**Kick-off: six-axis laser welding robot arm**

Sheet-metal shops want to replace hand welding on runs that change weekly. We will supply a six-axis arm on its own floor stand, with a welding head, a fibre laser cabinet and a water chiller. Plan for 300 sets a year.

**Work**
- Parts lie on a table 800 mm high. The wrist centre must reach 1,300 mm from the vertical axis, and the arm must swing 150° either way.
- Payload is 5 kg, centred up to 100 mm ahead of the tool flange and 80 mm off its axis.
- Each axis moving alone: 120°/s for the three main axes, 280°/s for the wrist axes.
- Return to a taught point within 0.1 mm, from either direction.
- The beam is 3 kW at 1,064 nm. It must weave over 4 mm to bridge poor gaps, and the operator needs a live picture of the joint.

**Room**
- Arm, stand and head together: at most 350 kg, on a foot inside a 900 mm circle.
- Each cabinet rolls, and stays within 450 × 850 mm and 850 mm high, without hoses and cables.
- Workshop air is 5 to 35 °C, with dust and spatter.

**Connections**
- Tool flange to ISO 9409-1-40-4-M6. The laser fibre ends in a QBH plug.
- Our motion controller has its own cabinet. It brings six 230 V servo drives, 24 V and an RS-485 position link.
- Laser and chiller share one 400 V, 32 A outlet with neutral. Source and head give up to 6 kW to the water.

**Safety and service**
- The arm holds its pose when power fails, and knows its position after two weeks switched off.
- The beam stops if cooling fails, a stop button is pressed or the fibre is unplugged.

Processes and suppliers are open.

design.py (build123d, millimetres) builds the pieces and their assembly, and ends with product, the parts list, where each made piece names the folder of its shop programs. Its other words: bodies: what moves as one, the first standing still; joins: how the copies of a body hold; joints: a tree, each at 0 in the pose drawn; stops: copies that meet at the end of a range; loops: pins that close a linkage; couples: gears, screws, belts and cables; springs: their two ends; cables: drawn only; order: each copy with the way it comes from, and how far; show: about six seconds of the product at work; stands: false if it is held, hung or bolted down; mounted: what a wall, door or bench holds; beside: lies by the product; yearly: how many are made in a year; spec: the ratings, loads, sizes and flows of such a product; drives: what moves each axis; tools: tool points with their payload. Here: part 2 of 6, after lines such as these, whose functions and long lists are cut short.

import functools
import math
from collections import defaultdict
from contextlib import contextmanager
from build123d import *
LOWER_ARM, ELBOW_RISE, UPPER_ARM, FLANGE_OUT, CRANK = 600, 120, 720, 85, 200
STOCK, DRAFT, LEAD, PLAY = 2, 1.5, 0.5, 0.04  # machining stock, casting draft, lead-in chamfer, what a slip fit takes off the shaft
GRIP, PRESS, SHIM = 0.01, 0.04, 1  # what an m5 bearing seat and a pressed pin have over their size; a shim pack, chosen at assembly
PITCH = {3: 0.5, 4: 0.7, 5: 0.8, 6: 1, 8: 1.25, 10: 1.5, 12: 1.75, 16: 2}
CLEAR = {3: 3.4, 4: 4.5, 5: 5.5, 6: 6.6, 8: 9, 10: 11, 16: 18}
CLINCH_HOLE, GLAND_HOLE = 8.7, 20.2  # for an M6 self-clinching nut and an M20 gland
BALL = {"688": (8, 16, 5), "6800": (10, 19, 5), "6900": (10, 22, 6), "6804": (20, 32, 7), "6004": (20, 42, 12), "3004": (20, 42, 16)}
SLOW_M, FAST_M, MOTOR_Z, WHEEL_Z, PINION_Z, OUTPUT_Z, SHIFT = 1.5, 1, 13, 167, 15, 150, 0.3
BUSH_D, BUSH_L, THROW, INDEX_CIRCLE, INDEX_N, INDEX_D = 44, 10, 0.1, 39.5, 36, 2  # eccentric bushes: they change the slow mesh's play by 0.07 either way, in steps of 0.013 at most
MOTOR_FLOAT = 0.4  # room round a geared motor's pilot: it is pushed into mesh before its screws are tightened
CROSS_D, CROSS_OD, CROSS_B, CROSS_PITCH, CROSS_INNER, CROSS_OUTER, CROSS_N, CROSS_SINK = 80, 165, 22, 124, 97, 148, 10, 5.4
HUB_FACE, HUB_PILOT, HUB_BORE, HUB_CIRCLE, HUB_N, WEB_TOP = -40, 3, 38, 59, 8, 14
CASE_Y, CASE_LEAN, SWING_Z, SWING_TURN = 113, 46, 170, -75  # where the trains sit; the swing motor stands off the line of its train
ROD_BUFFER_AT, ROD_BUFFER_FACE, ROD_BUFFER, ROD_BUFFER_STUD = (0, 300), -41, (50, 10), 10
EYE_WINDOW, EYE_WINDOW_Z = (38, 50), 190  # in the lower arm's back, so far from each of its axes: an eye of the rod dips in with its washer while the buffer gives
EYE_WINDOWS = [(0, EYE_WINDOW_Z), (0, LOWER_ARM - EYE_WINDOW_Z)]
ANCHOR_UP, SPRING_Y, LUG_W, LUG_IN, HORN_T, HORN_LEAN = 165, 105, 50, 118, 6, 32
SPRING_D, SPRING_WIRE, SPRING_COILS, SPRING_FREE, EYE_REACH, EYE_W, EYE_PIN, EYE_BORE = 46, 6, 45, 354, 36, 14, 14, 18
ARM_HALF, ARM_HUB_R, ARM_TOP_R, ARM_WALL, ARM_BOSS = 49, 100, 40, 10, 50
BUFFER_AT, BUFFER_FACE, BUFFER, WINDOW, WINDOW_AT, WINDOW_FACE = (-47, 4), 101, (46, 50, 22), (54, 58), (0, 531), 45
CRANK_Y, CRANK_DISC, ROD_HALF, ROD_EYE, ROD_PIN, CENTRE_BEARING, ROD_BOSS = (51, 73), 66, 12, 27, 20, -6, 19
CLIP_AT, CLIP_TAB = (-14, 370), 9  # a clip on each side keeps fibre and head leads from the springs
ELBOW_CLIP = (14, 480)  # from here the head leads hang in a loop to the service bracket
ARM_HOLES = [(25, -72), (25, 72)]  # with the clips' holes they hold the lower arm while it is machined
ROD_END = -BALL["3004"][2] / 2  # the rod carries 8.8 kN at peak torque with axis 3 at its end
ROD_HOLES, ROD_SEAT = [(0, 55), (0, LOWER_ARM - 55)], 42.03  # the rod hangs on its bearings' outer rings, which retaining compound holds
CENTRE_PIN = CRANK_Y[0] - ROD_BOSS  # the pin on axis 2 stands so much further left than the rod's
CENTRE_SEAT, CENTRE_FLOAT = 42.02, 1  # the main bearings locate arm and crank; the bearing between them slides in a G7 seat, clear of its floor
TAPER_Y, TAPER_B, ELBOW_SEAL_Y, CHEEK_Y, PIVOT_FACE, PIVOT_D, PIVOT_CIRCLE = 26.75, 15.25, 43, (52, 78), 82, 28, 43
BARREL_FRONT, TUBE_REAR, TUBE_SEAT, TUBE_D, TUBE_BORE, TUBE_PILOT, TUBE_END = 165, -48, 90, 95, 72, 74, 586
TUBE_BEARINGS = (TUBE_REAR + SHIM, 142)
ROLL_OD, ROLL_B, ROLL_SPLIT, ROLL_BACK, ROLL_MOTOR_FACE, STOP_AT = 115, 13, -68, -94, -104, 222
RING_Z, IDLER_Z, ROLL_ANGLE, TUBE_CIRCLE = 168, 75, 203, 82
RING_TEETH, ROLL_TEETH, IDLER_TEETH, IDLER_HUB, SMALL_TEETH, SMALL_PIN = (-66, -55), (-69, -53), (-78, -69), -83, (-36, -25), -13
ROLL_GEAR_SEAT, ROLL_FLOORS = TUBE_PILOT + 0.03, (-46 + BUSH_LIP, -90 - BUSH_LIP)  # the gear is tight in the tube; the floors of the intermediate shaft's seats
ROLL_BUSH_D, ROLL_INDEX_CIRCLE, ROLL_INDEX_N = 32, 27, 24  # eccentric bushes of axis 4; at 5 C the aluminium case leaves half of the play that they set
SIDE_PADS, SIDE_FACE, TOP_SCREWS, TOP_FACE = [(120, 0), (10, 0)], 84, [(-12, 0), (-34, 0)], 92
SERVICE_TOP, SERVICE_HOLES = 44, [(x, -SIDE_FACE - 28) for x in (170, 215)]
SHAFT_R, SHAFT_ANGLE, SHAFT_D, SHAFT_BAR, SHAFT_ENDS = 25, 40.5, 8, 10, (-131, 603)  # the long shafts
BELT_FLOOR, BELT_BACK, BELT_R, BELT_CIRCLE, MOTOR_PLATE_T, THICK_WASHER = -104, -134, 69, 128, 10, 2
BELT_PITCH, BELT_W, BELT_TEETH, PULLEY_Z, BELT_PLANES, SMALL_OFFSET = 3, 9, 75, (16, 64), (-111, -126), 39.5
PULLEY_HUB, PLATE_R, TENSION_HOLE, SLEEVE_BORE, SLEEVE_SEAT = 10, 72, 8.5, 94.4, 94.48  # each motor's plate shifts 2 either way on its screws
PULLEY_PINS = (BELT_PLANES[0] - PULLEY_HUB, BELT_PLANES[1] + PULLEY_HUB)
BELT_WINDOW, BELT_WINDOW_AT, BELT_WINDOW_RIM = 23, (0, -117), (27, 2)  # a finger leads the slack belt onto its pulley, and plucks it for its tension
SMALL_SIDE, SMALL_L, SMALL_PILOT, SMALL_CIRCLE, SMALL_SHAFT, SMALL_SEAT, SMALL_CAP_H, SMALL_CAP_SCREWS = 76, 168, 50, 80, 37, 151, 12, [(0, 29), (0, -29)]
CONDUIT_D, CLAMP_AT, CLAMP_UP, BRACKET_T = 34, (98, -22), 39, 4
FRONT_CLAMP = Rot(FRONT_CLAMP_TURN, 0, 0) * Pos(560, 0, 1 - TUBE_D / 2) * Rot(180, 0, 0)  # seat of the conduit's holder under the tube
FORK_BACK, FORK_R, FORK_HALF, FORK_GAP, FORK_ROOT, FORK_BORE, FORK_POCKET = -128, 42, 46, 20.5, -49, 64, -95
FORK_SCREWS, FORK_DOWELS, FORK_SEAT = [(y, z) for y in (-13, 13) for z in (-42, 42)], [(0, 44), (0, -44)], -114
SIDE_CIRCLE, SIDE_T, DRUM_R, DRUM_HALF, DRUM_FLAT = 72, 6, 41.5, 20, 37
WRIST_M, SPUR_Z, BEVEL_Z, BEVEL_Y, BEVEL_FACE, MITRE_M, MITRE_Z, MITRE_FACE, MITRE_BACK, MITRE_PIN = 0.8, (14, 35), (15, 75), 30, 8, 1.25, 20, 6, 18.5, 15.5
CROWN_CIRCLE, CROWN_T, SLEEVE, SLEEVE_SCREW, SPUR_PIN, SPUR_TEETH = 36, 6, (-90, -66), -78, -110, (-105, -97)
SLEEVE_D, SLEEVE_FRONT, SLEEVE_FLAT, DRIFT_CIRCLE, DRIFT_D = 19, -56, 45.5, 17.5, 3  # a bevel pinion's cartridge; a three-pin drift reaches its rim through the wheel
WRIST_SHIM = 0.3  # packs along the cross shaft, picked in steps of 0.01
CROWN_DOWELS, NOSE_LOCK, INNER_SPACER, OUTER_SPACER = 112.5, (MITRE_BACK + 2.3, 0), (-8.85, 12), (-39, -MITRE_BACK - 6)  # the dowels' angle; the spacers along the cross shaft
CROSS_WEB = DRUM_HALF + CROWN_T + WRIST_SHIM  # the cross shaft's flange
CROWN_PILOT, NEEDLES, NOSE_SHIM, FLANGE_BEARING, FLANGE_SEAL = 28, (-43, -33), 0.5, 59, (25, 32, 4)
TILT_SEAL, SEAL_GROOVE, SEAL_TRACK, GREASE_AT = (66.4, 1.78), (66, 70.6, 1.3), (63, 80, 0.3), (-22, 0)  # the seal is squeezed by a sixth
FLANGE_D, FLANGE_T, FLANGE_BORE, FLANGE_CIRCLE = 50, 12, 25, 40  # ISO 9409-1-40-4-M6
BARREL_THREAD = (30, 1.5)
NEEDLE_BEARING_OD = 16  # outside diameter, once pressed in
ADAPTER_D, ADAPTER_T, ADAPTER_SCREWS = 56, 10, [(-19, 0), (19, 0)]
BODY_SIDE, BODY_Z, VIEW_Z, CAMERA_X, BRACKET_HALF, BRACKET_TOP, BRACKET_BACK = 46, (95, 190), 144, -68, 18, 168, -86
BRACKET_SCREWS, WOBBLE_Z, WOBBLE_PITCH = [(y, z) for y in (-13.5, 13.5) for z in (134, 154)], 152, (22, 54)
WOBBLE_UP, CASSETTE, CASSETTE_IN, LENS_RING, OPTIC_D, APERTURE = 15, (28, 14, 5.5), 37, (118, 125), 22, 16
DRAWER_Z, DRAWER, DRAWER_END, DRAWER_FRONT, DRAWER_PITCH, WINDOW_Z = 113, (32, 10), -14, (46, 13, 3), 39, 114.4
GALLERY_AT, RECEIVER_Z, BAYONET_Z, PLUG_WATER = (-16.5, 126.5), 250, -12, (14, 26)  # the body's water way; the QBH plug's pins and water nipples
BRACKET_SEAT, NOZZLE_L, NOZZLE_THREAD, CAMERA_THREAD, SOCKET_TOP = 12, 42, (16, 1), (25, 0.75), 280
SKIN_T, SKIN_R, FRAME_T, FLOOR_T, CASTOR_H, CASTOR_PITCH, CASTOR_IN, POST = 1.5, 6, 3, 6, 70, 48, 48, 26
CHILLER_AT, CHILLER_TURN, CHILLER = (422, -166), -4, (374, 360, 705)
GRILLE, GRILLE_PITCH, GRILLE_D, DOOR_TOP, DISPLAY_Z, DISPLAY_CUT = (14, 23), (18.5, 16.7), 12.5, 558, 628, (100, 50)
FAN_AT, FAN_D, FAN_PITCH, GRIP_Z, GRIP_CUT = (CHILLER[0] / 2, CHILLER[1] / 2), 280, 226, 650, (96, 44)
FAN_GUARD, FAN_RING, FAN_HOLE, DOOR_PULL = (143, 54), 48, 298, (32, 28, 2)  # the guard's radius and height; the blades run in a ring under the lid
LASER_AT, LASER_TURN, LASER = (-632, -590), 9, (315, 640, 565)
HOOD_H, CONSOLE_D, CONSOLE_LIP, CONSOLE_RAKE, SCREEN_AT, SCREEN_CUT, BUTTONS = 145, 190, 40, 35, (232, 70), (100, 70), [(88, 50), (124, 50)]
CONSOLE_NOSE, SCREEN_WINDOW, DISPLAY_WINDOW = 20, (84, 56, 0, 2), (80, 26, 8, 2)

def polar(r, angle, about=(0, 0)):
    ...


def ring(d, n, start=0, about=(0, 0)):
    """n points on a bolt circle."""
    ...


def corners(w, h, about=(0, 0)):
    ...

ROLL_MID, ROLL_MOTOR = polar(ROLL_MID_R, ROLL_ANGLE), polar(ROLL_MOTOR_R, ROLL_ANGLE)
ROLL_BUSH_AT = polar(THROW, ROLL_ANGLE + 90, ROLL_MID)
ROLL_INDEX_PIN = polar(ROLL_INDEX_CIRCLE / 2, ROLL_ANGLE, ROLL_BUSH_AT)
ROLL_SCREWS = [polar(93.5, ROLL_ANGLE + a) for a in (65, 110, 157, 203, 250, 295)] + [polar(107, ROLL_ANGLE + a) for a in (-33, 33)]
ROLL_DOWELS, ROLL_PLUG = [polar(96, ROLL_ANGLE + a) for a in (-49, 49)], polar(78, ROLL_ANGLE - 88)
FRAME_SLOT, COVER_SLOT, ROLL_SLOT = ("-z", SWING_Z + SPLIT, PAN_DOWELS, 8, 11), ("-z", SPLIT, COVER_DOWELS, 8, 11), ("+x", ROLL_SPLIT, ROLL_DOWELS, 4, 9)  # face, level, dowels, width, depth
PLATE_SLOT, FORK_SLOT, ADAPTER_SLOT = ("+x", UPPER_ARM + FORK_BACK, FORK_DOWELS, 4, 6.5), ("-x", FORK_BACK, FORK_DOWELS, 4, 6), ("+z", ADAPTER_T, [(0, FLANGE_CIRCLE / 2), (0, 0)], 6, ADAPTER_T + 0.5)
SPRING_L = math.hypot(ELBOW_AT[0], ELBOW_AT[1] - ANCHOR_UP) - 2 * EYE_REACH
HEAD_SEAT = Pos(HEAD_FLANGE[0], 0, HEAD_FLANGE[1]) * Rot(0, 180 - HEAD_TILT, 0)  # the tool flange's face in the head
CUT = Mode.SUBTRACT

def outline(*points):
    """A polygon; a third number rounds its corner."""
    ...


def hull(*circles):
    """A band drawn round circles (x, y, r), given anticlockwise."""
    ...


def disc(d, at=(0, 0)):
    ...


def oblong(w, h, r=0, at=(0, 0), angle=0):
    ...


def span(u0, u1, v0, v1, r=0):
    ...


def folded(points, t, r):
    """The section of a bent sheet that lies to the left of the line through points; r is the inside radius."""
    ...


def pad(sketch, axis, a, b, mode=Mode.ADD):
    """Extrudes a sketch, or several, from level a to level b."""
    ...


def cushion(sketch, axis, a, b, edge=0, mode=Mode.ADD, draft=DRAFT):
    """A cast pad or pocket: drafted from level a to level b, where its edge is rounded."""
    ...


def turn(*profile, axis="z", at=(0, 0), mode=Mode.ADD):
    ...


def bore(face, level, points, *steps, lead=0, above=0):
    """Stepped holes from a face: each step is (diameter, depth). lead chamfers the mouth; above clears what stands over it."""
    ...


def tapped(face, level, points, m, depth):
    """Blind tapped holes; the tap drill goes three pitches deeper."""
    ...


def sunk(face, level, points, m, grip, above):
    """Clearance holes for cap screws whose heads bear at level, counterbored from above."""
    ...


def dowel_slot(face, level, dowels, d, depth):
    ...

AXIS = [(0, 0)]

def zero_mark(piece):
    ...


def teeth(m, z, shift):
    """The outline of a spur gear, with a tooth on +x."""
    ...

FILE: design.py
def make_spring_eye():
    plug = SPRING_D - 2 * SPRING_WIRE
    with BuildPart() as eye:
        turn((0, -15), (30, -15, 5), (30, EYE_REACH - 6), (42, EYE_REACH - 6, 1), (42, EYE_REACH), (plug, EYE_REACH), (plug, EYE_REACH + 34, 2), (0, EYE_REACH + 34))
        pad([span(EYE_W / 2, 30, -20, 27), span(-30, -EYE_W / 2, -20, 27)], "x", -30, 30, CUT)
        pad(disc(SPRING_WIRE + 1.5, (0, EYE_REACH)), "y", -22, 22, CUT)  # the spring's hook passes through it, and lies in two slots
        for side in (1, -1):
            pad(hull((0, EYE_REACH, 4.5), (0, EYE_REACH + 40, 4.5)), "y", side * 4.5, side * 22, CUT)
        bore("+y", EYE_W / 2, AXIS, (EYE_BORE, EYE_W), lead=LEAD)
    return eye.part


def make_balancing_spring():
    with BuildPart() as spring:
        turn((SPRING_D - 2 * SPRING_WIRE, 0), (SPRING_D, 0), (SPRING_D, SPRING_L), (SPRING_D - 2 * SPRING_WIRE, SPRING_L))
    return spring.part


# ---------------------------------------------------------------- lower arm, crank and rod


def hub_outline(r, rear):
    """Round in front, and flat behind, where the rod passes."""
    high = math.sqrt((r - 25) ** 2 - (rear - 25) ** 2) + 2
    return hull((0, 0, r), (25 - rear, high, 25), (25 - rear, -high, 25))


@functools.cache
def lower_arm_room():
    with BuildPart() as room:
        for side in (1, -1):
            cushion(outline((-30, 40, 10), (54, 40, 10), (32, 566, 10), (-30, 566, 10)), "y", 0, side * (ARM_HALF - ARM_WALL), 6)
            cushion(outline((30, 45), (69, 45), (55, 100, 40), (52, 140, 20), (45, 165), (30, 165)), "y", 0, side * 33, 6)  # keeps the wall even under the blend
        cushion(hub_outline(ARM_HUB_R - 12, 37), "y", 0, -46, 6)
        cushion(hub_outline(ARM_HUB_R - 12, 37), "y", 0, 20, 6)
        pad(span(-38, 14, -50, 50, 14), "x", -90, -30)  # the harness enters behind the hub
        pad(span(-38, 14, 480, 560, 14), "x", -70, -20)  # and leaves under the elbow
        pad([oblong(*EYE_WINDOW, 8, at) for at in EYE_WINDOWS], "x", -70, -20)
        pad(oblong(*WINDOW, 10, WINDOW_AT), "x", 20, 70)
        pad(disc(38, (0, LOWER_ARM)), "y", -70, 70)
    return room.part


@functools.cache
def lower_arm_body():
    with BuildPart() as arm:
        for side in (1, -1):
            cushion(hull((14, 0, 54), (0, LOWER_ARM, ARM_TOP_R)), "y", 0, side * ARM_HALF, 13)
            cushion(outline((40, 70), (76, 62), (66, 100, 40), (63, 150), (40, 150)), "y", 0, side * 34)  # blend from hub to column
            cushion(span(40, 51, 482, 492, 3), "y", 0, side * 35)  # ledge under the window
            cushion(disc(66, (0, LOWER_ARM)), "y", side * 36, side * (ARM_BOSS + STOCK))
        cushion(hub_outline(ARM_HUB_R, 48), "y", 0, -CASE_Y - HUB_FACE + 2, 5)
        cushion(hub_outline(ARM_HUB_R, 48), "y", 0, ARM_HALF - 1, 5)
        cushion(disc(84), "y", 40, ARM_BOSS + STOCK)
        cushion(disc(94), "y", -60, -CASE_Y - HUB_FACE - STOCK)
        pad(oblong(*BUFFER[:2], 5, BUFFER_AT), "x", 85, BUFFER_FACE)
        pad(disc(ROD_BUFFER[0] + 2, ROD_BUFFER_AT), "x", ROD_BUFFER_FACE, ROD_BUFFER_FACE + 5)
    return arm.part


@functools.cache
def lower_arm_casting():
    with BuildPart() as arm:
        add(lower_arm_body())
        add(lower_arm_room(), mode=CUT)
    return arm.part


def make_lower_arm():
    hub = -CASE_Y - HUB_FACE
    with BuildPart() as arm:
        add(lower_arm_casting())
        pad(disc(120), "y", hub - 5, hub, CUT)
        bore("-y", hub, AXIS, (CROSS_D, HUB_PILOT), lead=LEAD)
        bore("-y", hub, ring(HUB_CIRCLE, HUB_N), (10, 30))
        bore("-y", hub, ARM_HOLES, (CLEAR[8], ARM_BOSS - hub))
        pad(disc(90), "y", ARM_BOSS, ARM_BOSS + 5, CUT)
        bore("+y", ARM_BOSS, AXIS, (CENTRE_SEAT, ARM_BOSS - CENTRE_PIN - CENTRE_BEARING + CENTRE_FLOAT), (34, 32), lead=LEAD)
        for side, looks in ((1, "+y"), (-1, "-y")):
            pad(disc(80, (0, LOWER_ARM)), "y", side * ARM_BOSS, side * (ARM_BOSS + 5), CUT)
            bore(looks, side * ARM_BOSS, [(0, LOWER_ARM)], (47, ARM_BOSS - TAPER_Y), lead=LEAD)
            bore(looks, side * ARM_HALF, [CLIP_AT] if side > 0 else [CLIP_AT, ELBOW_CLIP], (6, ARM_WALL + 1))
        tapped("+x", BUFFER_FACE, [BUFFER_AT], 8, 14)
        bore("-x", ROD_BUFFER_FACE, [ROD_BUFFER_AT], (ROD_BUFFER_STUD, 14))
        zero_mark("Lower arm")
    return arm.part


@functools.cache
def crank_casting():
    low, high = CRANK_Y[0] - STOCK, CRANK_Y[1] + STOCK
    with BuildPart() as crank:
        cushion(disc(2 * ARM_HUB_R - 4), "y", CRANK_DISC, low)
        for end in (low, high):
            cushion(hull((0, 0, 62), (-CRANK, 0, 28)), "y", CRANK_DISC, end)
        cushion(disc(44, (-CRANK, 0)), "y", low, ROD_BOSS - STOCK, draft=3)
    return crank.part


def make_crank():
    low, high = CRANK_Y
    with BuildPart() as crank:
        add(crank_casting())
        pad(oblong(600, 600), "y", ROD_BOSS, high, Mode.INTERSECT)
        pad(oblong(600, 600) - disc(46, (-CRANK, 0)), "y", 0, low, CUT)
        bore("+y", high, AXIS, (CROSS_D, HUB_PILOT), lead=LEAD)
        bore("+y", high, ring(HUB_CIRCLE, HUB_N), (10, high - low))
        bore("-y", low, AXIS, (ROD_PIN, high - low), lead=LEAD)
        bore("-y", ROD_BOSS, [(-CRANK, 0)], (ROD_PIN, high - ROD_BOSS), lead=LEAD)
        zero_mark("Crank")
    return crank.part


def crank_pin(low, seated):
    high, face = -low, ROD_BOSS
    with BuildPart() as pin:
        turn((0, low), (ROD_PIN + GRIP, low, LEAD), (ROD_PIN + GRIP, high), (26, high), (26, face), (ROD_PIN + PRESS, face), (ROD_PIN + PRESS, face + seated, 1), (0, face + seated))
        tapped("-z", low, AXIS, 8, 16)
    return pin.part


def make_rod_pin():
    return crank_pin(ROD_END, 2 * ROD_PIN)


def make_centre_pin():
    return crank_pin(CENTRE_BEARING, CRANK_Y[1] - CRANK_Y[0] - HUB_PILOT - 0.5)


@functools.cache
def rod_casting():
    with BuildPart() as rod:
        for side in (1, -1):
            cushion(span(-17, 17, 0, LOWER_ARM, 8), "y", 0, side * (ROD_HALF - 1), 3, draft=3)
            for z in (0, LOWER_ARM):
                cushion(disc(2 * ROD_EYE, (0, z)), "y", 0, side * (ROD_HALF + STOCK))
        for side in (1, -1):  # I section
            cushion(span(-10, 10, 40, LOWER_ARM - 40, 8), "y", side * ROD_HALF, side * 4, 2, CUT, draft=10)
    return rod.part


def make_parallel_rod():
    with BuildPart() as rod:
        add(rod_casting())
        pad(span(-50, 50, -50, LOWER_ARM + 50), "y", -ROD_HALF, ROD_HALF, Mode.INTERSECT)
        bore("-y", -ROD_HALF, ROD_HOLES, (CLEAR[6], 2 * ROD_HALF))  # to hold it while it is machined
        bore("-y", -ROD_HALF, [(0, 0), (0, LOWER_ARM)], (ROD_SEAT, ROD_HALF - ROD_END), (36, 30), lead=LEAD)
    return rod.part


def make_rod_washer():
    rim = ROD_HALF + ROD_END + 0.5
    with BuildPart() as washer:  # wider than the bearing, it keeps the rod on its pin if that breaks; the hub bears on the sunk inner ring
        turn((0, 0), (26, 0), (26, rim), (50, rim), (50, rim + 3, LEAD), (0, rim + 3))
        sunk("+z", 2, AXIS, 8, 2, 8)
    return washer.part


def make_elbow_pin():
    back, end = TAPER_Y + TAPER_B + SHIM, SPRING_Y + EYE_W / 2 + 0.2
    with BuildPart() as pin:
        turn((0, 28), (20 + GRIP, 28, LEAD), (20 + GRIP, back), (PIVOT_D - PLAY, back, 1), (PIVOT_D - PLAY, PIVOT_FACE), (56, PIVOT_FACE), (56, PIVOT_FACE + 7, 1), (26, PIVOT_FACE + 7),
             (22, end - EYE_W - 0.4), (EYE_PIN - PLAY, end - EYE_W - 0.4), (EYE_PIN - PLAY, end, LEAD), (0, end))
        sunk("+z", PIVOT_FACE + 2.5, ring(PIVOT_CIRCLE, 4, 45), 5, 3, 10)
        tapped("+z", end, AXIS, 8, 16)
    return pin.part


# ---------------------------------------------------------------- upper arm

PIVOT, TAIL = (0, -ELBOW_RISE), (-CRANK, -ELBOW_RISE)


def roll_outline():
    return hull((0, 0, 101), (*ROLL_MOTOR, 50))


def roll_room():
    return hull((0, 0, 87), (*ROLL_MID, 44), (*ROLL_MOTOR, 18), (*ROLL_MID, 44))


def roll_bush_seat(face, level, floor):
    bore(face, level, [ROLL_BUSH_AT], (ROLL_BUSH_D, abs(floor - level)), lead=LEAD)
    bore(face, floor, [ROLL_INDEX_PIN], (INDEX_D, 3))


@functools.cache
def elbow_casting():
    back, front = ROLL_SPLIT - STOCK, BARREL_FRONT + STOCK
    with BuildPart() as housing:
        for side in (1, -1):  # the fork
            cushion(hull((*PIVOT, 42), (108, -22, 14), (-26, -36, 20)), "y", 0, side * CHEEK_Y[1], 9)
        pad(span(-CHEEK_Y[0], CHEEK_Y[0], -200, -66, 5), "x", -100, 200, CUT)
        cushion(hull((-5, -ELBOW_RISE - 2, 36), (*TAIL, 30)), "y", CHEEK_Y[0] + 1, CHEEK_Y[1] + 1, 7)
        cushion(disc(46, TAIL), "y", CHEEK_Y[0] + 3, ROD_BOSS - STOCK, draft=3)
        for side in (1, -1):
            cushion(disc(62, PIVOT), "y", side * 60, side * (PIVOT_FACE + STOCK))
            cushion(hull((28, -122, 7), (108, -22, 7)), "y", side * 60, side * (PIVOT_FACE + 0.5), 3, draft=3)  # rib along the cheek's front edge
            for at in SIDE_PADS:
                cushion(oblong(24, 34, 11, at), "y", side * 50, side * (SIDE_FACE + STOCK), draft=3)
                cushion(hull((*at, 11), (min(at[0], 108), -22, 11)), "y", side * 50, side * (CHEEK_Y[1] - 2), draft=3)  # feeds the pad from the cheek as it freezes
        turn((0, back), (190, back), (190, -50), (126, -26, -14), (126, 130, -3), (136, 135, -3), (136, front), (0, front), axis="x")
        cushion(roll_outline(), "x", back, -42, 18)
        cushion(disc(40, ROLL_MID), "x", -50, -35, 4, draft=5)
        cushion(span(-52, 2, -20, 20, 8), "z", 50, TOP_FACE + STOCK)
        pad(span(-50, 10, -50, 50), "z", TOP_FACE, TOP_FACE + 20, CUT)
        cushion(roll_room(), "x", back, -52, 2, CUT)
        pad(disc(106), "x", back, front, CUT)
        pad(span(-64, 64, -54, -27, 10), "x", -22, 84, CUT)  # cores out the root of the fork
    return housing.part


def make_elbow_housing():
    with BuildPart() as housing:
        add(elbow_casting())
        pad(disc(150), "x", BARREL_FRONT, BARREL_FRONT + 5, CUT)
        pad(hull((0, 0, 101.5), (*ROLL_MOTOR, 52)), "x", ROLL_SPLIT - 5, ROLL_SPLIT, CUT)
        bore("+x", BARREL_FRONT, AXIS, (ROLL_OD, BARREL_FRONT - TUBE_BEARINGS[1]), lead=LEAD)
        bore("-x", -52, AXIS, (ROLL_OD, 52 + TUBE_BEARINGS[0] + ROLL_B), lead=LEAD)
        roll_bush_seat("-x", -52, ROLL_FLOORS[0])
        tapped("-x", ROLL_SPLIT, ROLL_SCREWS, 5, 11.5)
        bore("-x", ROLL_SPLIT, ROLL_DOWELS, (4, 9), (3.8, 11))
        for side, looks in ((1, "+y"), (-1, "-y")):
            pad(disc(70, PIVOT), "y", side * PIVOT_FACE, side * (PIVOT_FACE + 5), CUT)
            pad([disc(50, at) for at in SIDE_PADS], "y", side * SIDE_FACE, side * (SIDE_FACE + 5), CUT)
            bore(looks, side * PIVOT_FACE, [PIVOT], (PIVOT_D, 35), lead=LEAD)
            tapped(looks, side * PIVOT_FACE, ring(PIVOT_CIRCLE, 4, 45, PIVOT), 5, 15)
            tapped(looks, side * SIDE_FACE, SIDE_PADS, 8, 14)
        pad(disc(52, TAIL), "y", ROD_BOSS - 5, ROD_BOSS, CUT)
        bore("-y", ROD_BOSS, [TAIL], (ROD_PIN, 65), lead=LEAD)
        tapped("+z", TOP_FACE, TOP_SCREWS, 6, 14)
        zero_mark("Elbow housing")
    return housing.part


@functools.cache
def roll_cover_casting():
    front = ROLL_SPLIT + STOCK
    with BuildPart() as cover:
        cushion(roll_outline(), "x", front, ROLL_BACK, 8)
        cushion(oblong(SMALL_SIDE, SMALL_SIDE, 12, ROLL_MOTOR, ROLL_ANGLE), "x", -80, ROLL_MOTOR_FACE - STOCK)
        cushion(roll_room(), "x", front, -84, 2, CUT)
        pad(disc(100), "x", -110, front, CUT)
    return cover.part


def make_roll_cover():
    with BuildPart() as cover:
        add(roll_cover_casting())
        pad(oblong(500, 500), "x", ROLL_MOTOR_FACE, ROLL_SPLIT, Mode.INTERSECT)
        bore("-x", ROLL_BACK, AXIS, (ROLL_OD, 8), lead=LEAD)
        roll_bush_seat("+x", -84, ROLL_FLOORS[1])
        bore("-x", ROLL_MOTOR_FACE, [ROLL_MOTOR], (SMALL_PILOT + MOTOR_FLOAT, 3.5), (24, 25), lead=LEAD)
        tapped("-x", ROLL_MOTOR_FACE, ring(SMALL_CIRCLE, 4, ROLL_ANGLE + 45, ROLL_MOTOR), 5, 11)
        sunk("-x", ROLL_SPLIT - 15, ROLL_SCREWS, 5, 15, 12)
        dowel_slot(*ROLL_SLOT)
        bore("+x", ROLL_SPLIT, ROLL_DOWELS[1:], (4, 9), (3.8, 11))
        bore("-x", ROLL_BACK, [ROLL_PLUG], (20, 1.5), (12, 12))  # oil for axis 4
    return cover.part


def make_arm_tube():
    rear, shoulder = TUBE_REAR, TUBE_BEARINGS[1] + ROLL_B
    with BuildPart() as tube:
        turn((TUBE_PILOT, rear, LEAD), (TUBE_SEAT - GRIP, rear, LEAD), (TUBE_SEAT - GRIP, rear + 16), (TUBE_SEAT - 1, rear + 18), (TUBE_SEAT - 1, shoulder - 17), (TUBE_SEAT + GRIP, shoulder - 15),
             (TUBE_SEAT + GRIP, shoulder), (TUBE_D, shoulder, 1), (TUBE_D, TUBE_END - 16), (100, TUBE_END - 10), (100, TUBE_END, LEAD),
             (TUBE_PILOT, TUBE_END, LEAD), (TUBE_PILOT, TUBE_END - 6), (TUBE_BORE, TUBE_END - 6), (TUBE_BORE, rear + 6), (TUBE_PILOT, rear + 6), axis="x")
        tapped("-x", rear, ring(TUBE_CIRCLE, 6, SHAFT_ANGLE + 30), 5, 12)
        tapped("+x", TUBE_END, FORK_SCREWS, 5, 11.5)
        bore("+x", TUBE_END, FORK_DOWELS, (4, 6), (3.8, 8))
        bore("+z", TUBE_D / 2 + 1, [(STOP_AT, 0)], (20, 2.5), (12, 16))
        with Locations(FRONT_CLAMP):
            bore("+z", 2, AXIS, (18, 2), (6, 16))
        zero_mark("Arm tube")
    return tube.part


def make_roll_gear():
    face = TUBE_REAR
    with BuildPart() as gear:
        pad(teeth(FAST_M, RING_Z, -SHIFT), "z", *RING_TEETH)
        turn((0, -55), (98, -55), (98, face), (ROLL_GEAR_SEAT, face), (ROLL_GEAR_SEAT, face + 5, LEAD), (0, face + 5))
        bore("-z", -66, AXIS, (TUBE_PILOT, 4), (66, 30), lead=LEAD)
        bore("-z", -66, ring(TUBE_CIRCLE, 6, 30), (CLEAR[5], 18))
    return gear.part

def make_roll_pinion_shaft():
    with BuildPart() as shaft:
        turn((0, -90), (10 + GRIP, -90, LEAD), (10 + GRIP, -83), (12, -83, LEAD), (12, -52), (10 + GRIP, -52), (10 + GRIP, -46, LEAD), (0, -46))
        pad(teeth(FAST_M, PINION_Z, SHIFT), "z", *ROLL_TEETH)
        pad(oblong(4, 10, 2, (0, -76)), "x", 3.5, 10, CUT)  # DIN 6885
    return shaft.part


def make_roll_wheel():
    with BuildPart() as wheel:
        pad(teeth(FAST_M, IDLER_Z, -SHIFT), "z", *IDLER_TEETH)
        turn((0, IDLER_HUB), (24, IDLER_HUB, 1), (24, -70), (0, -70))
        bore("+z", -69, AXIS, (12, 14), lead=LEAD)
        pad(span(0, 7.8, -2, 2), "z", -90, -60, CUT)
    return wheel.part


def make_roll_motor_pinion():
    with BuildPart() as pinion:
        turn((0, -30), (13, -30), (13, -8, LEAD), (0, -8))
        pad(teeth(FAST_M, PINION_Z, SHIFT), "z", *SMALL_TEETH)
        bore("+z", -8, AXIS, (SHAFT_D, 30), lead=0.3)
        pad(disc(2.5, (0, SMALL_PIN)), "x", -10, 10, CUT)
    return pinion.part


SHAFTS, SMALL_MOTORS = ring(2 * SHAFT_R, 2), ring(2 * SMALL_OFFSET, 2, 90)  # of axes 6 and 5


def make_belt_housing():
    with BuildPart() as housing:
        turn((0, BELT_FLOOR), (118, BELT_FLOOR), (118, BELT_BACK, LEAD), (2 * BELT_R, BELT_BACK, LEAD), (2 * BELT_R, -96, 3), (SLEEVE_SEAT, -96), (SLEEVE_SEAT, -66, 1), (TUBE_PILOT - PLAY, -66),
             (TUBE_PILOT - PLAY, -63, LEAD), (66, -63), (66, -96), (0, -96))
        bore("-z", BELT_FLOOR, SHAFTS, (16, 5), (13, 10), lead=0.3)
        sunk("-z", BELT_FLOOR + 6, ring(TUBE_CIRCLE, 6, 30), 5, 34, 6)
        tapped("-z", BELT_BACK, [(s * x, s * y) for x, y in PLATE_BOLTS for s in (1, -1)], 4, 12)
        for side, looks in ((1, "+y"), (-1, "-y")):
            bore(looks, side * BELT_R, [BELT_WINDOW_AT], BELT_WINDOW_RIM, (BELT_WINDOW, 14), above=1)
    return housing.part


PLATE_BOLTS = [polar(BELT_CIRCLE / 2, a) for a in (10, 32, 148, 170)]


def make_motor_plate():
    back = BELT_BACK - MOTOR_PLATE_T
    with BuildPart() as plate:  # one for each motor
        pad(hull((0, 0, PLATE_R), (27, 67, 11), (-27, 67, 11)), "z", back, BELT_BACK)
        pad(span(-80, 80, -80, 0.1), "z", back, BELT_BACK, CUT)
        bore("-z", back, SMALL_MOTORS[:1], (SMALL_PILOT, 3.5), (24, MOTOR_PLATE_T), lead=LEAD)
        bore("-z", back, ring(SMALL_CIRCLE, 4, 45, SMALL_MOTORS[0]), (5, MOTOR_PLATE_T))
        bore("-z", back, PLATE_BOLTS, (TENSION_HOLE, MOTOR_PLATE_T))
    return plate.part


def make_wrist_motor_cap():
    with BuildPart() as cap:
        pad(oblong(SMALL_SIDE, SMALL_SIDE, 12), "z", 0, SMALL_CAP_H)
        pad(oblong(62, 46, 9), "z", 0, SMALL_CAP_H - 4, CUT)
        sunk("+z", 7, SMALL_CAP_SCREWS, 4, 7, 6)
    return cap.part


def make_drive_shaft():
    (rear, front), (a, b) = SHAFT_ENDS, (BELT_FLOOR + 5, TUBE_END)
    with BuildPart() as shaft:
        turn((0, rear), (SHAFT_D, rear, LEAD), (SHAFT_D, a), (SHAFT_BAR, a), (SHAFT_BAR, b), (SHAFT_D, b), (SHAFT_D, front, LEAD), (0, front))
        pad([disc(2.5, (0, z)) for z in (*PULLEY_PINS, front - 5)], "x", -10, 10, CUT)
    return shaft.part


def make_nose_plate():
    face = UPPER_ARM + FORK_BACK
    with BuildPart() as plate:
        turn((0, TUBE_END - 4), (TUBE_PILOT - 0.2, TUBE_END - 4, LEAD), (TUBE_PILOT - 0.2, TUBE_END), (100, TUBE_END), (100, face, LEAD), (0, face), axis="x")
        bore("+x", face, ring(2 * SHAFT_R, 2, SHAFT_ANGLE), (16, 5), (13, 12), lead=0.3)
        bore("+x", face, FORK_SCREWS, (CLEAR[5], 6))
        dowel_slot(*PLATE_SLOT)
        bore("+x", face, FORK_DOWELS[1:], (4, 6))
    return plate.part


def make_shaft_pinion():
    face, journal = UPPER_ARM + FORK_BACK, UPPER_ARM + FORK_POCKET
    with BuildPart() as pinion:  # runs between a bearing in the nose plate and one in the fork; it is picked by tooth thickness to suit its wheel
        turn((0, face), (10.5, face), (10.5, face + 1), (13, face + 1), (13, face + 15), (9, face + 15), (9, journal), (SHAFT_D + GRIP, journal), (SHAFT_D + GRIP, journal + 5.5, LEAD), (0, journal + 5.5))
        pad(teeth(WRIST_M, SPUR_Z[0], SHIFT), "z", *(UPPER_ARM + level for level in SPUR_TEETH))
        bore("-z", face, AXIS, (SHAFT_D, 11.5), (7.8, 13))
        pad(disc(2.5, (0, SHAFT_ENDS[1] - 5)), "x", -10, 10, CUT)
    return pinion.part


def make_service_bracket():
    with BuildPart() as bracket:  # carries the user's connections beside the tube
        pad(folded([(-SIDE_FACE, -26), (-SIDE_FACE, SERVICE_TOP), (-SIDE_FACE - 42, SERVICE_TOP)], 4, 5), "x", -10, 240)
        bore("-y", -SIDE_FACE - 4, SIDE_PADS, (CLEAR[8], 4))
        bore("+z", SERVICE_TOP, SERVICE_HOLES, (20, BRACKET_T))
    return bracket.part


def make_conduit_bracket():
    with BuildPart() as bracket:
        pad(folded([(-44, TOP_FACE + 24), (-44, TOP_FACE), (22, TOP_FACE), (22, TOP_FACE + 24)], BRACKET_T, 4), "x", -46, 110)
        bore("-z", TOP_FACE, TOP_SCREWS, (CLEAR[6], BRACKET_T))
        bore("-z", TOP_FACE, [CLAMP_AT], (CLINCH_HOLE, BRACKET_T))
    return bracket.part


# ---------------------------------------------------------------- wrist


@functools.cache
def fork_casting():
    with BuildPart() as fork:
        turn((0, FORK_BACK - STOCK), (100, FORK_BACK - STOCK), (100, -116, -3), (94, -110), (0, -110), axis="x")
        loft([Pos(x, 0, 0) * (Plane.YZ * oblong(w, h, r)) for x, w, h, r in ((-118, 98, 96, 46), (-95, 99.5, 91, 36), (-70, 96, 86, 26), (-45, 92, 82, 18), (0, 90, 80, 10))])
        turn((0, -FORK_HALF - STOCK), (2 * FORK_R, -FORK_HALF - STOCK), (2 * FORK_R, FORK_HALF + STOCK), (0, FORK_HALF + STOCK), axis="y")
        pad(span(FORK_ROOT + STOCK, 60, STOCK - FORK_GAP, FORK_GAP - STOCK, 8), "z", -60, 60, CUT)
        pad(disc(FORK_BORE - 6), "y", -60, 60, CUT)
        cushion(oblong(18, 62, 8, angle=25), "x", FORK_BACK - STOCK, FORK_ROOT - 9, 4, CUT)  # grease room
    return fork.part


def make_wrist_fork():
    with BuildPart() as fork:
        add(fork_casting())
        pad(span(FORK_ROOT, 80, -FORK_GAP, FORK_GAP, 8.5), "z", -60, 60, CUT)
        for side, looks in ((1, "+y"), (-1, "-y")):
            pad(disc(2 * FORK_R + 2), "y", side * FORK_HALF, side * 60, CUT)
            bore(looks, side * FORK_HALF, AXIS, (FORK_BORE, 30), lead=LEAD)
            tapped(looks, side * FORK_HALF, ring(SIDE_CIRCLE, 4, 45), 3, 8)
            pad(oblong(30, 16, 7, (SLEEVE_SCREW + 3, 0)), "y", side * SLEEVE_FLAT, side * 60, CUT)
            bore(looks, side * SLEEVE_FLAT, [(SLEEVE_SCREW, 0)], (5, 10))
            pad(hull((side * BEVEL_Y, 0, 15.5), (*polar(side * SHAFT_R, SHAFT_ANGLE), 9)), "x", FORK_BACK - 5, FORK_POCKET, CUT)
        pad(disc(110), "x", FORK_BACK - 5, FORK_BACK, CUT)
        bore("-x", FORK_POCKET, ring(2 * BEVEL_Y, 2), (SLEEVE_D, SLEEVE_FRONT + 2 - FORK_POCKET), (SLEEVE_D - 0.2, NEEDLES[0] - 3 - FORK_POCKET), (NEEDLE_BEARING_OD, 70))
        bore("-x", FORK_POCKET, ring(2 * SHAFT_R, 2, SHAFT_ANGLE), (16, 5), (13, 7))
        dowel_slot(*FORK_SLOT)
        bore("-x", FORK_BACK, FORK_DOWELS[1:], (4, 6), (3.8, 8))
        bore("-x", FORK_BACK, FORK_SCREWS, (CLEAR[5], 16))
        for side in (1, -1):  # flutes for the screws' heads
            pad([span(FORK_SEAT, -30, y - 6.5, y + 6.5, 2.2) for y in (-13, 13)], "z", side * 37, side * 60, CUT)
        zero_mark("Wrist fork")
    return fork.part


def make_wrist_side_cover():
    top = FORK_HALF + SIDE_T
    with BuildPart() as cover:
        turn((0, 46.5), (17, 46.5), (17, 45 + WRIST_SHIM), (22, 45 + WRIST_SHIM), (22, 39, 0.3), (FORK_BORE - PLAY, 39, LEAD), (FORK_BORE - PLAY, FORK_HALF), (2 * FORK_R, FORK_HALF), (2 * FORK_R, top, 2), (28, top), (28, top - 2), (0, top - 2))
        sunk("+z", FORK_HALF + 3, ring(SIDE_CIRCLE, 4, 45), 3, 3, 4)
        bore("+z", top, [GREASE_AT], (5, top - 39))
    return cover.part


def make_wrist_wheel():
    with BuildPart() as wheel:
        pad(teeth(WRIST_M, SPUR_Z[1], -SHIFT), "z", *SPUR_TEETH)
        turn((0, -115), (13, -115, LEAD), (13, -97), (10.5, -97), (10.5, FORK_POCKET), (0, FORK_POCKET))
        bore("-z", -115, AXIS, (SHAFT_D, 20), lead=0.3)
        pad([disc(DRIFT_D, p) for p in ring(DRIFT_CIRCLE, 3, 30)], "z", *SPUR_TEETH, CUT)
        pad(disc(2.5, (0, SPUR_PIN)), "x", -10, 10, CUT)
    return wheel.part


def make_bearing_sleeve():
    inside, outside = BALL["688"][1], SLEEVE_D - GRIP
    with BuildPart() as sleeve:  # cartridge for both ball bearings of a bevel pinion
        turn((inside, FORK_POCKET, 0.3), (outside, FORK_POCKET), (outside, SLEEVE_FRONT, LEAD), (inside, SLEEVE_FRONT, 0.3), (inside, SLEEVE[1]), (13, SLEEVE[1]), (13, SLEEVE[0]), (inside, SLEEVE[0]))
    return sleeve.part


def make_needle_spacer():
    rear, outside = SLEEVE[1] + BALL["688"][2], NEEDLE_BEARING_OD - 0.1
    with BuildPart() as spacer:  # between the front ball bearing's outer ring and the needle cup, which it pushes into its seat
        turn((13, rear), (outside, rear, 0.3), (outside, NEEDLES[0], 0.3), (13, NEEDLES[0]))
    return spacer.part


def make_tilt_housing():
    m, pitch = BARREL_THREAD
    with BuildPart() as drum:
        pad(disc(2 * DRUM_R), "y", -DRUM_HALF, DRUM_HALF)
        pad(span(DRUM_FLAT, 60, -40, 40), "y", -30, 30, CUT)
        for side in (1, -1):
            pad((disc(SEAL_GROOVE[1]) - disc(SEAL_GROOVE[0])).face(), "y", side * DRUM_HALF, side * (DRUM_HALF - SEAL_GROOVE[2]), CUT)
        bore("-y", -DRUM_HALF, AXIS, (CROWN_PILOT, DRUM_HALF + INNER_SPACER[1]), (19, DRUM_HALF + INNER_SPACER[1] + 5), (16, 40), lead=0.3)
        bore("+y", DRUM_HALF, AXIS, (62, 0.5), (CROWN_PILOT + 1, 1.8))  # the left crown wheel turns in here
        tapped("-y", -DRUM_HALF, ring(CROWN_CIRCLE, 4, 45), 3, 6.8)
        bore("+x", DRUM_FLAT, AXIS, (m, 15), (m - pitch, DRUM_FLAT - 8.5))
        bore("-z", -DRUM_R, [(0, -MITRE_PIN)], (4, 10), (4 - PITCH[4], DRUM_R))  # way in for the mitre gear's pin, and for grease
        bore("-y", -DRUM_HALF, ring(CROWN_CIRCLE, 2, CROWN_DOWELS), (3, 4.5), (2.8, 6))
        bore("-z", -DRUM_R, [NOSE_LOCK], (7.5, DRUM_R - 25), (5, DRUM_R - 13))
        zero_mark("Tilt housing")
    return drum.part


def cross_spacer(low, high):
    with BuildPart() as spacer:
        turn((10.2, low), (11.8, low), (11.8, high), (10.2, high))
    return spacer.part


def make_inner_spacer():
    return cross_spacer(*INNER_SPACER)


def make_outer_spacer():
    return cross_spacer(*OUTER_SPACER)


def make_cross_shaft():
    web, shoulder = CROSS_WEB, INNER_SPACER[1] + 5
    with BuildPart() as shaft:
        turn((0, -45), (10, -45, LEAD), (10, shoulder), (12.5, shoulder), (12.5, web - 2), (19 - GRIP, web - 2, 0.3), (19 - GRIP, web), (41.5, web), (41.5, web + 4, 0.3), (13, web + 4), (13, 39), (10, 39), (10, 45, LEAD), (0, 45))
        bore("+z", web + 4, ring(CROWN_CIRCLE, 4), (CLEAR[3], 4))
        pad(disc(2.5, (0, -MITRE_PIN)), "x", -10, 10, CUT)
    return shaft.part


def make_wrist_nose():
    m, shoulder, front = BARREL_THREAD[0], DRUM_FLAT + NOSE_SHIM, FLANGE_OUT - FLANGE_T - 1
    with BuildPart() as nose:
        turn((22, MITRE_BACK, 0.3), (27.5, MITRE_BACK), (27.5, MITRE_BACK + 4.5), (m, MITRE_BACK + 5.75), (m, shoulder - 3), (27.5, shoulder - 3), (27.5, shoulder), (38, shoulder), (38, 56), (48, 66), (48, front, LEAD),
             (32, front, 0.3), (32, FLANGE_BEARING), (27, FLANGE_BEARING), (27, 45), (19, 45), (19, MITRE_BACK + 6), (22, MITRE_BACK + 6))
        zero_mark("Wrist nose")
    return nose.part


def make_tool_flange():
    back, shoulder = FLANGE_OUT - FLANGE_T, FLANGE_BEARING + BALL["6804"][2]
    with BuildPart() as flange:
        turn((0, 9), (10, 9, LEAD), (10, MITRE_BACK + 6), (13, MITRE_BACK + 6), (13, FLANGE_BEARING - 8), (20, FLANGE_BEARING - 2), (20, shoulder), (23.5, shoulder), (FLANGE_SEAL[0], shoulder + 1.5), (FLANGE_SEAL[0], back),
             (FLANGE_D, back, LEAD), (FLANGE_D, FLANGE_OUT, LEAD), (FLANGE_BORE, FLANGE_OUT, LEAD), (FLANGE_BORE, FLANGE_OUT - 6), (0, FLANGE_OUT - 6))
        bore("+z", FLANGE_OUT, ring(FLANGE_CIRCLE, 4, 45), (6, FLANGE_T))
        bore("+z", FLANGE_OUT, ring(FLANGE_CIRCLE, 1), (6, 7), (5.8, 9))
        with Locations(Rot(0, 0, 180 / MITRE_Z)):
            pad(disc(2.5, (0, MITRE_PIN)), "x", -10, 10, CUT)
        zero_mark("Tool flange")
    return flange.part


# ---------------------------------------------------------------- welding head


def make_head_adapter():
    with BuildPart() as adapter:
        turn((0, -4), (FLANGE_BORE - PLAY, -4, LEAD), (FLANGE_BORE - PLAY, 0), (ADAPTER_D, 0, LEAD), (ADAPTER_D, ADAPTER_T, 1), (0, ADAPTER_T))
        sunk("+z", 4, ring(FLANGE_CIRCLE, 4, 45), 6, 4, 8)
        sunk("-z", 5.5, ADAPTER_SCREWS, 5, 5, 6)
        dowel_slot(*ADAPTER_SLOT)
    return adapter.part


def make_head_bracket():
    heel, toe = [(p.X, p.Z) for p in ((HEAD_SEAT * Pos(u, 0, ADAPTER_T)).position for u in (28, -30))]
    wall = -BODY_SIDE / 2
    with BuildPart() as bracket:
        pad(outline((BRACKET_BACK, 96, 2), (-52, 96, 2), (-52, 120, 6), (wall, 120), (wall, BRACKET_TOP), (BRACKET_BACK, BRACKET_TOP, 2)), "y", -BRACKET_HALF, BRACKET_HALF)
        pad(outline(heel, (-142, 80, 4), (-112, 102, 20), (BRACKET_BACK, 105, 5.5), (BRACKET_BACK, 98), (-80, 98), (-80, 140), (BRACKET_BACK, 140), (BRACKET_BACK, 131, 5.5), toe), "y", -8, 8)
        bore("+x", wall, [(0, VIEW_Z)], (14, wall - CAMERA_X))
        bore("+z", BRACKET_TOP, [(CAMERA_X, 0)], (CAMERA_THREAD[0], 7), (CAMERA_THREAD[0] - CAMERA_THREAD[1], 10), (18, 36))
        tapped("+x", wall, BRACKET_SCREWS, 4, 12)
        with Locations(HEAD_SEAT):
            tapped("-z", ADAPTER_T, ADAPTER_SCREWS, 5, 12)
    return bracket.part


def make_head_body():
    (low, high), half, (m, pitch) = BODY_Z, BODY_SIDE / 2, BARREL_THREAD
    with BuildPart() as body:
        pad(oblong(BODY_SIDE, BODY_SIDE), "z", low, high)
        bore("+z", high, AXIS, (m, 10), (m - pitch, 14), (17, 50))
        bore("-z", low, AXIS, (m, 10), (m - pitch, 14), (OPTIC_D, LENS_RING[1] + 3 - low), (18.5, 50))
        pad(oblong(*DRAWER, 4.5, (0, DRAWER_Z)), "y", DRAWER_END - 1, half, CUT)
        tapped("+y", half, ring(DRAWER_PITCH, 2, 0, (0, DRAWER_Z)), 3, 6)
        bore("-y", -half, [(0, sum(LENS_RING) / 2)], (4, 14))
        for side, looks in ((1, "+y"), (-1, "-y")):
            bore(looks, side * half, [GALLERY_AT], (6, 8), (6 - PITCH[6], half + 1))
        bore("-x", -half, [(0, VIEW_Z)], (22, 35), lead=LEAD)
        sunk("+x", BRACKET_SEAT, BRACKET_SCREWS, 4, BRACKET_SEAT + half, half)
        pad(oblong(*CASSETTE, (0, WOBBLE_Z + WOBBLE_UP)), "x", half - CASSETTE_IN - 1, half, CUT)
        tapped("+x", half, corners(*WOBBLE_PITCH, (0, WOBBLE_Z)), 3, 6)
    return body.part


def make_window_drawer():
    half, top = BODY_SIDE / 2, DRAWER_Z + DRAWER[1] / 2 - 0.1
    with BuildPart() as drawer:  # the window is changed from the side, and the lens stays in
        pad(oblong(DRAWER[0] - 0.2, DRAWER[1] - 0.2, 4.4, (0, DRAWER_Z)), "y", DRAWER_END, half)
        pad(oblong(*DRAWER_FRONT[:2], 2, (0, DRAWER_Z)), "y", half, half + DRAWER_FRONT[2])
        bore("+z", top, AXIS, (OPTIC_D + 0.2, top - WINDOW_Z), (APERTURE + 1, DRAWER[1]))
        bore("-y", half, ring(DRAWER_PITCH, 2, 0, (0, DRAWER_Z)), (CLEAR[3], DRAWER_FRONT[2]))
    return drawer.part


def make_focus_barrel():
    top, m, (n, pitch) = BODY_Z[0], BARREL_THREAD[0], NOZZLE_THREAD
    with BuildPart() as barrel:
        turn((n, NOZZLE_L), (22, NOZZLE_L), (34, NOZZLE_L + 8), (34, top), (27.5, top), (27.5, top + 3), (m, top + 3), (m, top + 9, 1), (18, top + 9, 0.3), (18, 68),
             (n - pitch, 68), (n - pitch, NOZZLE_L + 9), (n, NOZZLE_L + 9))
        bore("-y", -18, [(0, 60)], (10.5, 2), (5, 16))  # shield gas enters under the window
    return barrel.part


def make_nozzle():
    n = NOZZLE_THREAD[0]
    with BuildPart() as nozzle:  # passes the beam with a weave of 5
        turn((8.5, 0), (10.5, 0), (14, 18), (14, NOZZLE_L - 7), (20, NOZZLE_L - 5), (20, NOZZLE_L), (n - 1.6, NOZZLE_L), (n - 1.6, NOZZLE_L + 2), (n, NOZZLE_L + 2), (n, NOZZLE_L + 8, 0.7), (11, NOZZLE_L + 8), (11, 18), (8.5, 18))
    return nozzle.part


def make_lens_ring():
    with BuildPart() as part:  # holds the lens against its shoulder, and shades the window's O-ring
        turn((APERTURE, LENS_RING[0]), (OPTIC_D - 0.1, LENS_RING[0]), (OPTIC_D - 0.1, LENS_RING[1]), (APERTURE, LENS_RING[1]))
    return part.part


def make_collimator_barrel():
    low, top, (m, pitch) = BODY_Z[1], RECEIVER_Z, BARREL_THREAD
    with BuildPart() as barrel:
        turn((OPTIC_D, low - 9, 0.3), (m, low - 9, 1), (m, low - 3), (27.5, low - 3), (27.5, low), (38, low), (38, top, LEAD), (m, top), (m, top - 10), (m - pitch, top - 10), (m - pitch, top - 15), (17, top - 15), (17, low), (OPTIC_D, low))
    return barrel.part


# ---------------------------------------------------------------- cabinets

FLOOR_TOP = CASTOR_H + FLOOR_T
COOLER_AT, COOLER_FEET, TANK_AT, TANK_FEET = (CHILLER[0] / 2, 112), (190, 150), (CHILLER[0] / 2, 280), (190, 80)
SOURCE_AT, SOURCE_FEET, SOURCE_WATER, LEADS_PORT = (157.5, 310), (120, 420), [(135, 200), (190, 200)], (230, 200)  # ports are placed as seen from behind
HOSE_BORE, HOSE_D, HOSE_THREAD, STUB_OUT, STUB_HOLE, COUPLING_L = 19, 27, (26, 1.5), 24, 32, 40  # 25 litres a minute lose 0.1 bar in the hoses
# On the tank, from its middle and the floor: water out and back, filler, level gauge and drain, which all stand out through the chiller's back
TANK_WATER, FILLER_AT, GAUGE_AT, DRAIN_AT, TANK_BACK = [(-88, 45), (-88, 125)], (70, 292), (10, 225), (70, 26), CHILLER[1] - TANK_AT[1]
FILLER_THREAD, FILLER_OUT, FILLER_TOP, GAUGE, GAUGE_PITCH, GAUGE_SEAT = (40, 3), TANK_BACK + 32, 330, (28, 158, 20), 127, 66
CHILLER_POWER, CHILLER_FLOW, SIDE_COIL, SIDE_COIL_FEET = (305, 320), (245, 320), (35, 325, 110, 618), [(24, 110), (24, 250)]
OUTLET_AT, OUTLET_D, OUTLET_SLANT, OUTLET_TURN = (190, 120), 32, 45, 65  # the fibre's plug passes the hole before the split outlet goes in
POWER_PORT, FLOW_PORT, CONTROL_PORT, MAINS_PORT, GAS_PORT, BREAKERS, BREAKER_CUT = (85, 200), (235, 275), (110, 130), (170, 130), (230, 130), [(170, 275), (95, 275)], (58, 44)
GLAND_PORTS = {CHILLER: [CHILLER_POWER, CHILLER_FLOW], LASER: [POWER_PORT, MAINS_PORT, CONTROL_PORT, FLOW_PORT]}
TERMINALS_AT, TERMINAL_PITCH, TERMINAL_H, TERMINAL_SCREWS = (165, 578), 10, 30, 76  # L1, L2, L3, N and two PE
VENT_W, VENT_PITCH, VENT_WEB, REAR_COIL = 11, 16, 10, (420, 650)  # grille, back and left side open 0.16 m2 to 0.32 m2 of coil; 3000 m3/h carry 10.1 kW and warm by 10 K
FLOOR_EARTH, DOOR_EARTH, GRILLE_EARTH, COVER_EARTH, CATCH_AT, CATCH_PITCH = (30, 300), (70, 120), (304, 535), (380, 170), (CHILLER[0] / 2, SKIN_T + 7), 35
SUPPLY_EARTH, HOOD_SEAM = {CHILLER: (32, 341), LASER: (290, 605)}, (432, 620, 21, 24)  # the supply's earth has a stud of its own in each cabinet
SIDE_LOCK, DOOR_LOCK, DOOR_HANDLE, HANDLE_CUT, DOOR_D, HOOD_GRIP, HOOD_GRIP_CUT = (530, 520), (240, 440), (258, 315), (18, 90), 14, (400, 22), (44, 18)
PANEL_HOLE, SAFETY_CONTROLS, HOOD_CLIP = 16.2, [(y, 80) for y in (240, 305, 355)], (277, 590)  # stop button, key switch and lamp on the hood's outer wall
LATCH_UP, CAM_GRIP, CAM_T, CAM_L, CAM_SQUARE, KEEPER = 32, 18.6, 3, 40, 7, (40, 16)
HINGE_PIN, HINGE_Z, DOOR_SWING = (-4.5, 2), (160, 490), 210
SIDE_HATCH, COVER_GAP, COVER_HOOK, COVER_BOLTS = (60, 580, 130, 540), 1.5, (110, 537.4), [(9, y) for y in (60, 580)]


def castor_spots(size):
    return corners(size[0] - 2 * CASTOR_IN, size[1] - 2 * (CASTOR_IN if size == CHILLER else 145), (size[0] / 2, size[1] / 2))


def panel_screws(size):
    return [(x, z) for z in (130, 510) for x in (POST + 12, size[0] - POST - 12)]


def cabinet_floor(size, holes, screwed):
    with BuildPart() as floor:
        pad(span(0, size[0], 0, size[1], SKIN_R + SKIN_T), "z", CASTOR_H, FLOOR_TOP)
        bore("+z", FLOOR_TOP, [p for at in castor_spots(size) for p in corners(CASTOR_PITCH, CASTOR_PITCH, at)], (6, FLOOR_T))
        bore("+z", FLOOR_TOP, holes, (CLEAR[6], FLOOR_T))
        for m, points in screwed.items():
            bore("+z", FLOOR_TOP, points, (m, FLOOR_T))
    return floor.part


def cabinet_upright(size, line, r, opening=None):
    with BuildPart() as upright:
        pad(folded(line, SKIN_T, r), "z", FLOOR_TOP, size[2] - FRAME_T)
        if opening:
            pad(opening, "x", -1, 3, CUT)
    return upright.part


def cabinet_portal(size):
    w, _, h = size
    with BuildPart() as portal:  # stiffens the opening and takes the panel's screws
        pad(span(9, w - 9, FLOOR_TOP, h - FRAME_T), "y", SKIN_T, SKIN_T + FRAME_T)
        pad(span(48, w - 48, 0, h - 30, 6), "y", 0, 10, CUT)
        bore("-y", SKIN_T, panel_screws(size), (CLINCH_HOLE, FRAME_T))
    return portal.part


def cabinet_lid(size, openings):
    with BuildPart() as lid:
        pad(span(0, size[0], 0, size[1], SKIN_R + SKIN_T), "z", size[2] - FRAME_T, size[2])
        pad(openings, "z", size[2] - 5, size[2], CUT)
    return lid.part


def cabinet_panel(size, low, high, openings):
    with BuildPart() as panel:
        pad(span(POST + 1, size[0] - POST - 1, low, high, 1.5), "y", 0, SKIN_T)
        pad(openings, "y", -1, 3, CUT)
    return panel.part


def vents(middle, width, low, rows):
    """Two columns of slots, too narrow for a finger"""
    return [oblong((width - VENT_WEB) / 2, VENT_W, 4, (middle + side * (width + VENT_WEB) / 4, low + VENT_PITCH * k)) for side in (1, -1) for k in range(rows)]


def cabinet_back(size, *openings):
    return cabinet_panel(size, FLOOR_TOP + 1, size[2] - FRAME_T - 1, [disc(CLEAR[6], p) for p in panel_screws(size)] + list(openings))


def behind_tank(at):
    return CHILLER[0] - TANK_AT[0] - at[0], FLOOR_TOP + at[1]


def on_source(port):
    return LASER[0] - SOURCE_AT[0] - port[0], port[1] - FLOOR_TOP


def make_chiller_floor():
    return cabinet_floor(CHILLER, corners(*COOLER_FEET, COOLER_AT) + corners(*TANK_FEET, TANK_AT) + SIDE_COIL_FEET, {3: ring(CATCH_PITCH, 2, 0, CATCH_AT)})


def make_chiller_post():
    return cabinet_upright(CHILLER, [(0, POST), (0, 0), (POST, 0)], SKIN_R)


def chiller_wall(*openings):
    back = CHILLER[1] - POST
    return cabinet_upright(CHILLER, [(DOOR_D, back), (0, back), (0, POST), (DOOR_D, POST)], 2, [oblong(*GRIP_CUT, 4, (CHILLER[1] / 2, GRIP_Z)), *openings])


def make_chiller_side():
    return chiller_wall()


def make_chiller_vent_side():
    return chiller_wall(*vents(CHILLER[1] / 2, 270, SIDE_COIL[2] + 12, 31))


def make_chiller_portal():
    return cabinet_portal(CHILLER)


def make_chiller_lid():
    return cabinet_lid(CHILLER, [disc(FAN_HOLE, FAN_AT)] + [disc(CLINCH_HOLE, p) for p in corners(FAN_PITCH, FAN_PITCH, FAN_AT)])


def make_chiller_fascia():
    return cabinet_panel(CHILLER, DOOR_TOP + 2, CHILLER[2] - FRAME_T, [oblong(*DISPLAY_CUT, 2, (CHILLER[0] / 2, DISPLAY_Z))])


def make_chiller_door():
    holes = [disc(GRILLE_D, (CHILLER[0] / 2 + (i - (GRILLE[0] - 1) / 2) * GRILLE_PITCH[0], 108 + k * GRILLE_PITCH[1])) for i in range(GRILLE[0]) for k in range(GRILLE[1])]
    return cabinet_panel(CHILLER, FLOOR_TOP, DOOR_TOP, holes + [disc(CLEAR[6], p) for p in panel_screws(CHILLER)[2:]])


def make_chiller_back():
    filler = oblong(FILLER_THREAD[0] + 6, 64, 4, behind_tank((FILLER_AT[0], FILLER_TOP - 29)))
    return cabinet_back(CHILLER, *vents(CHILLER[0] / 2, 260, REAR_COIL[0] + 10, 14), filler, oblong(GAUGE[0] + 4, GAUGE[1] + 4, 8, behind_tank(GAUGE_AT)),
                        *[disc(STUB_HOLE, behind_tank(p)) for p in (*TANK_WATER, DRAIN_AT)], *[disc(GLAND_HOLE, p) for p in GLAND_PORTS[CHILLER]])


def make_laser_floor():
    return cabinet_floor(LASER, corners(*SOURCE_FEET, SOURCE_AT), {6: COVER_BOLTS + [(LASER[0] - x, y) for x, y in COVER_BOLTS], 5: ring(TERMINAL_SCREWS, 2, 0, TERMINALS_AT)})


def make_laser_side():
    return cabinet_upright(LASER, [(POST, LASER[1]), (0, LASER[1]), (0, 0), (POST, 0)], SKIN_R, span(*SIDE_HATCH, 10))


def make_service_cover():
    with BuildPart() as cover:  # hooked and locked at the top, screwed under the floor
        pad(folded([(17, CASTOR_H), (-COVER_GAP, CASTOR_H), (-COVER_GAP, LASER[2] - FRAME_T)], SKIN_T, SKIN_T), "y", POST, LASER[1] - POST)
        pad(disc(PANEL_HOLE, SIDE_LOCK), "x", -5, 0, CUT)
        bore("+z", CASTOR_H, COVER_BOLTS, (CLEAR[6], SKIN_T))
    return cover.part


def make_lock_keeper():
    back = CAM_GRIP - COVER_GAP - SKIN_T - 0.1
    with BuildPart() as keeper:  # hangs from the deck
        pad(oblong(*KEEPER, 1.5, (SIDE_LOCK[0], LASER[2] - FRAME_T - KEEPER[1] / 2)), "x", back - FRAME_T, back)
    return keeper.part


def make_laser_portal():
    return cabinet_portal(LASER)


def make_laser_deck():
    return cabinet_lid(LASER, [span(40, LASER[0] - 40, 40, LASER[1] - 40, 20)])


def make_laser_back():
    return cabinet_back(LASER, *vents(LASER[0] / 2, 185, 330, 10), disc(20, LEADS_PORT), *[disc(STUB_HOLE, p) for p in SOURCE_WATER],
                        *[disc(GLAND_HOLE, p) for p in (*GLAND_PORTS[LASER], GAS_PORT)], *[oblong(*BREAKER_CUT, 2, p) for p in BREAKERS])


def make_laser_door():
    with BuildPart() as door:
        pad(folded([(0, 0), (0, -DOOR_D), (LASER[0], -DOOR_D), (LASER[0], 0)], SKIN_T, 2), "z", CASTOR_H, LASER[2] - 2)
        pad([disc(PANEL_HOLE, DOOR_LOCK), oblong(*HANDLE_CUT, 3, DOOR_HANDLE)], "y", -20, 0, CUT)
    return door.part


CONSOLE_LINE = [(CONSOLE_D, HOOD_H), ((HOOD_H - CONSOLE_LIP) * math.tan(math.radians(CONSOLE_RAKE)) - CONSOLE_NOSE, HOOD_H), (-CONSOLE_NOSE, CONSOLE_LIP), (2, 0)]
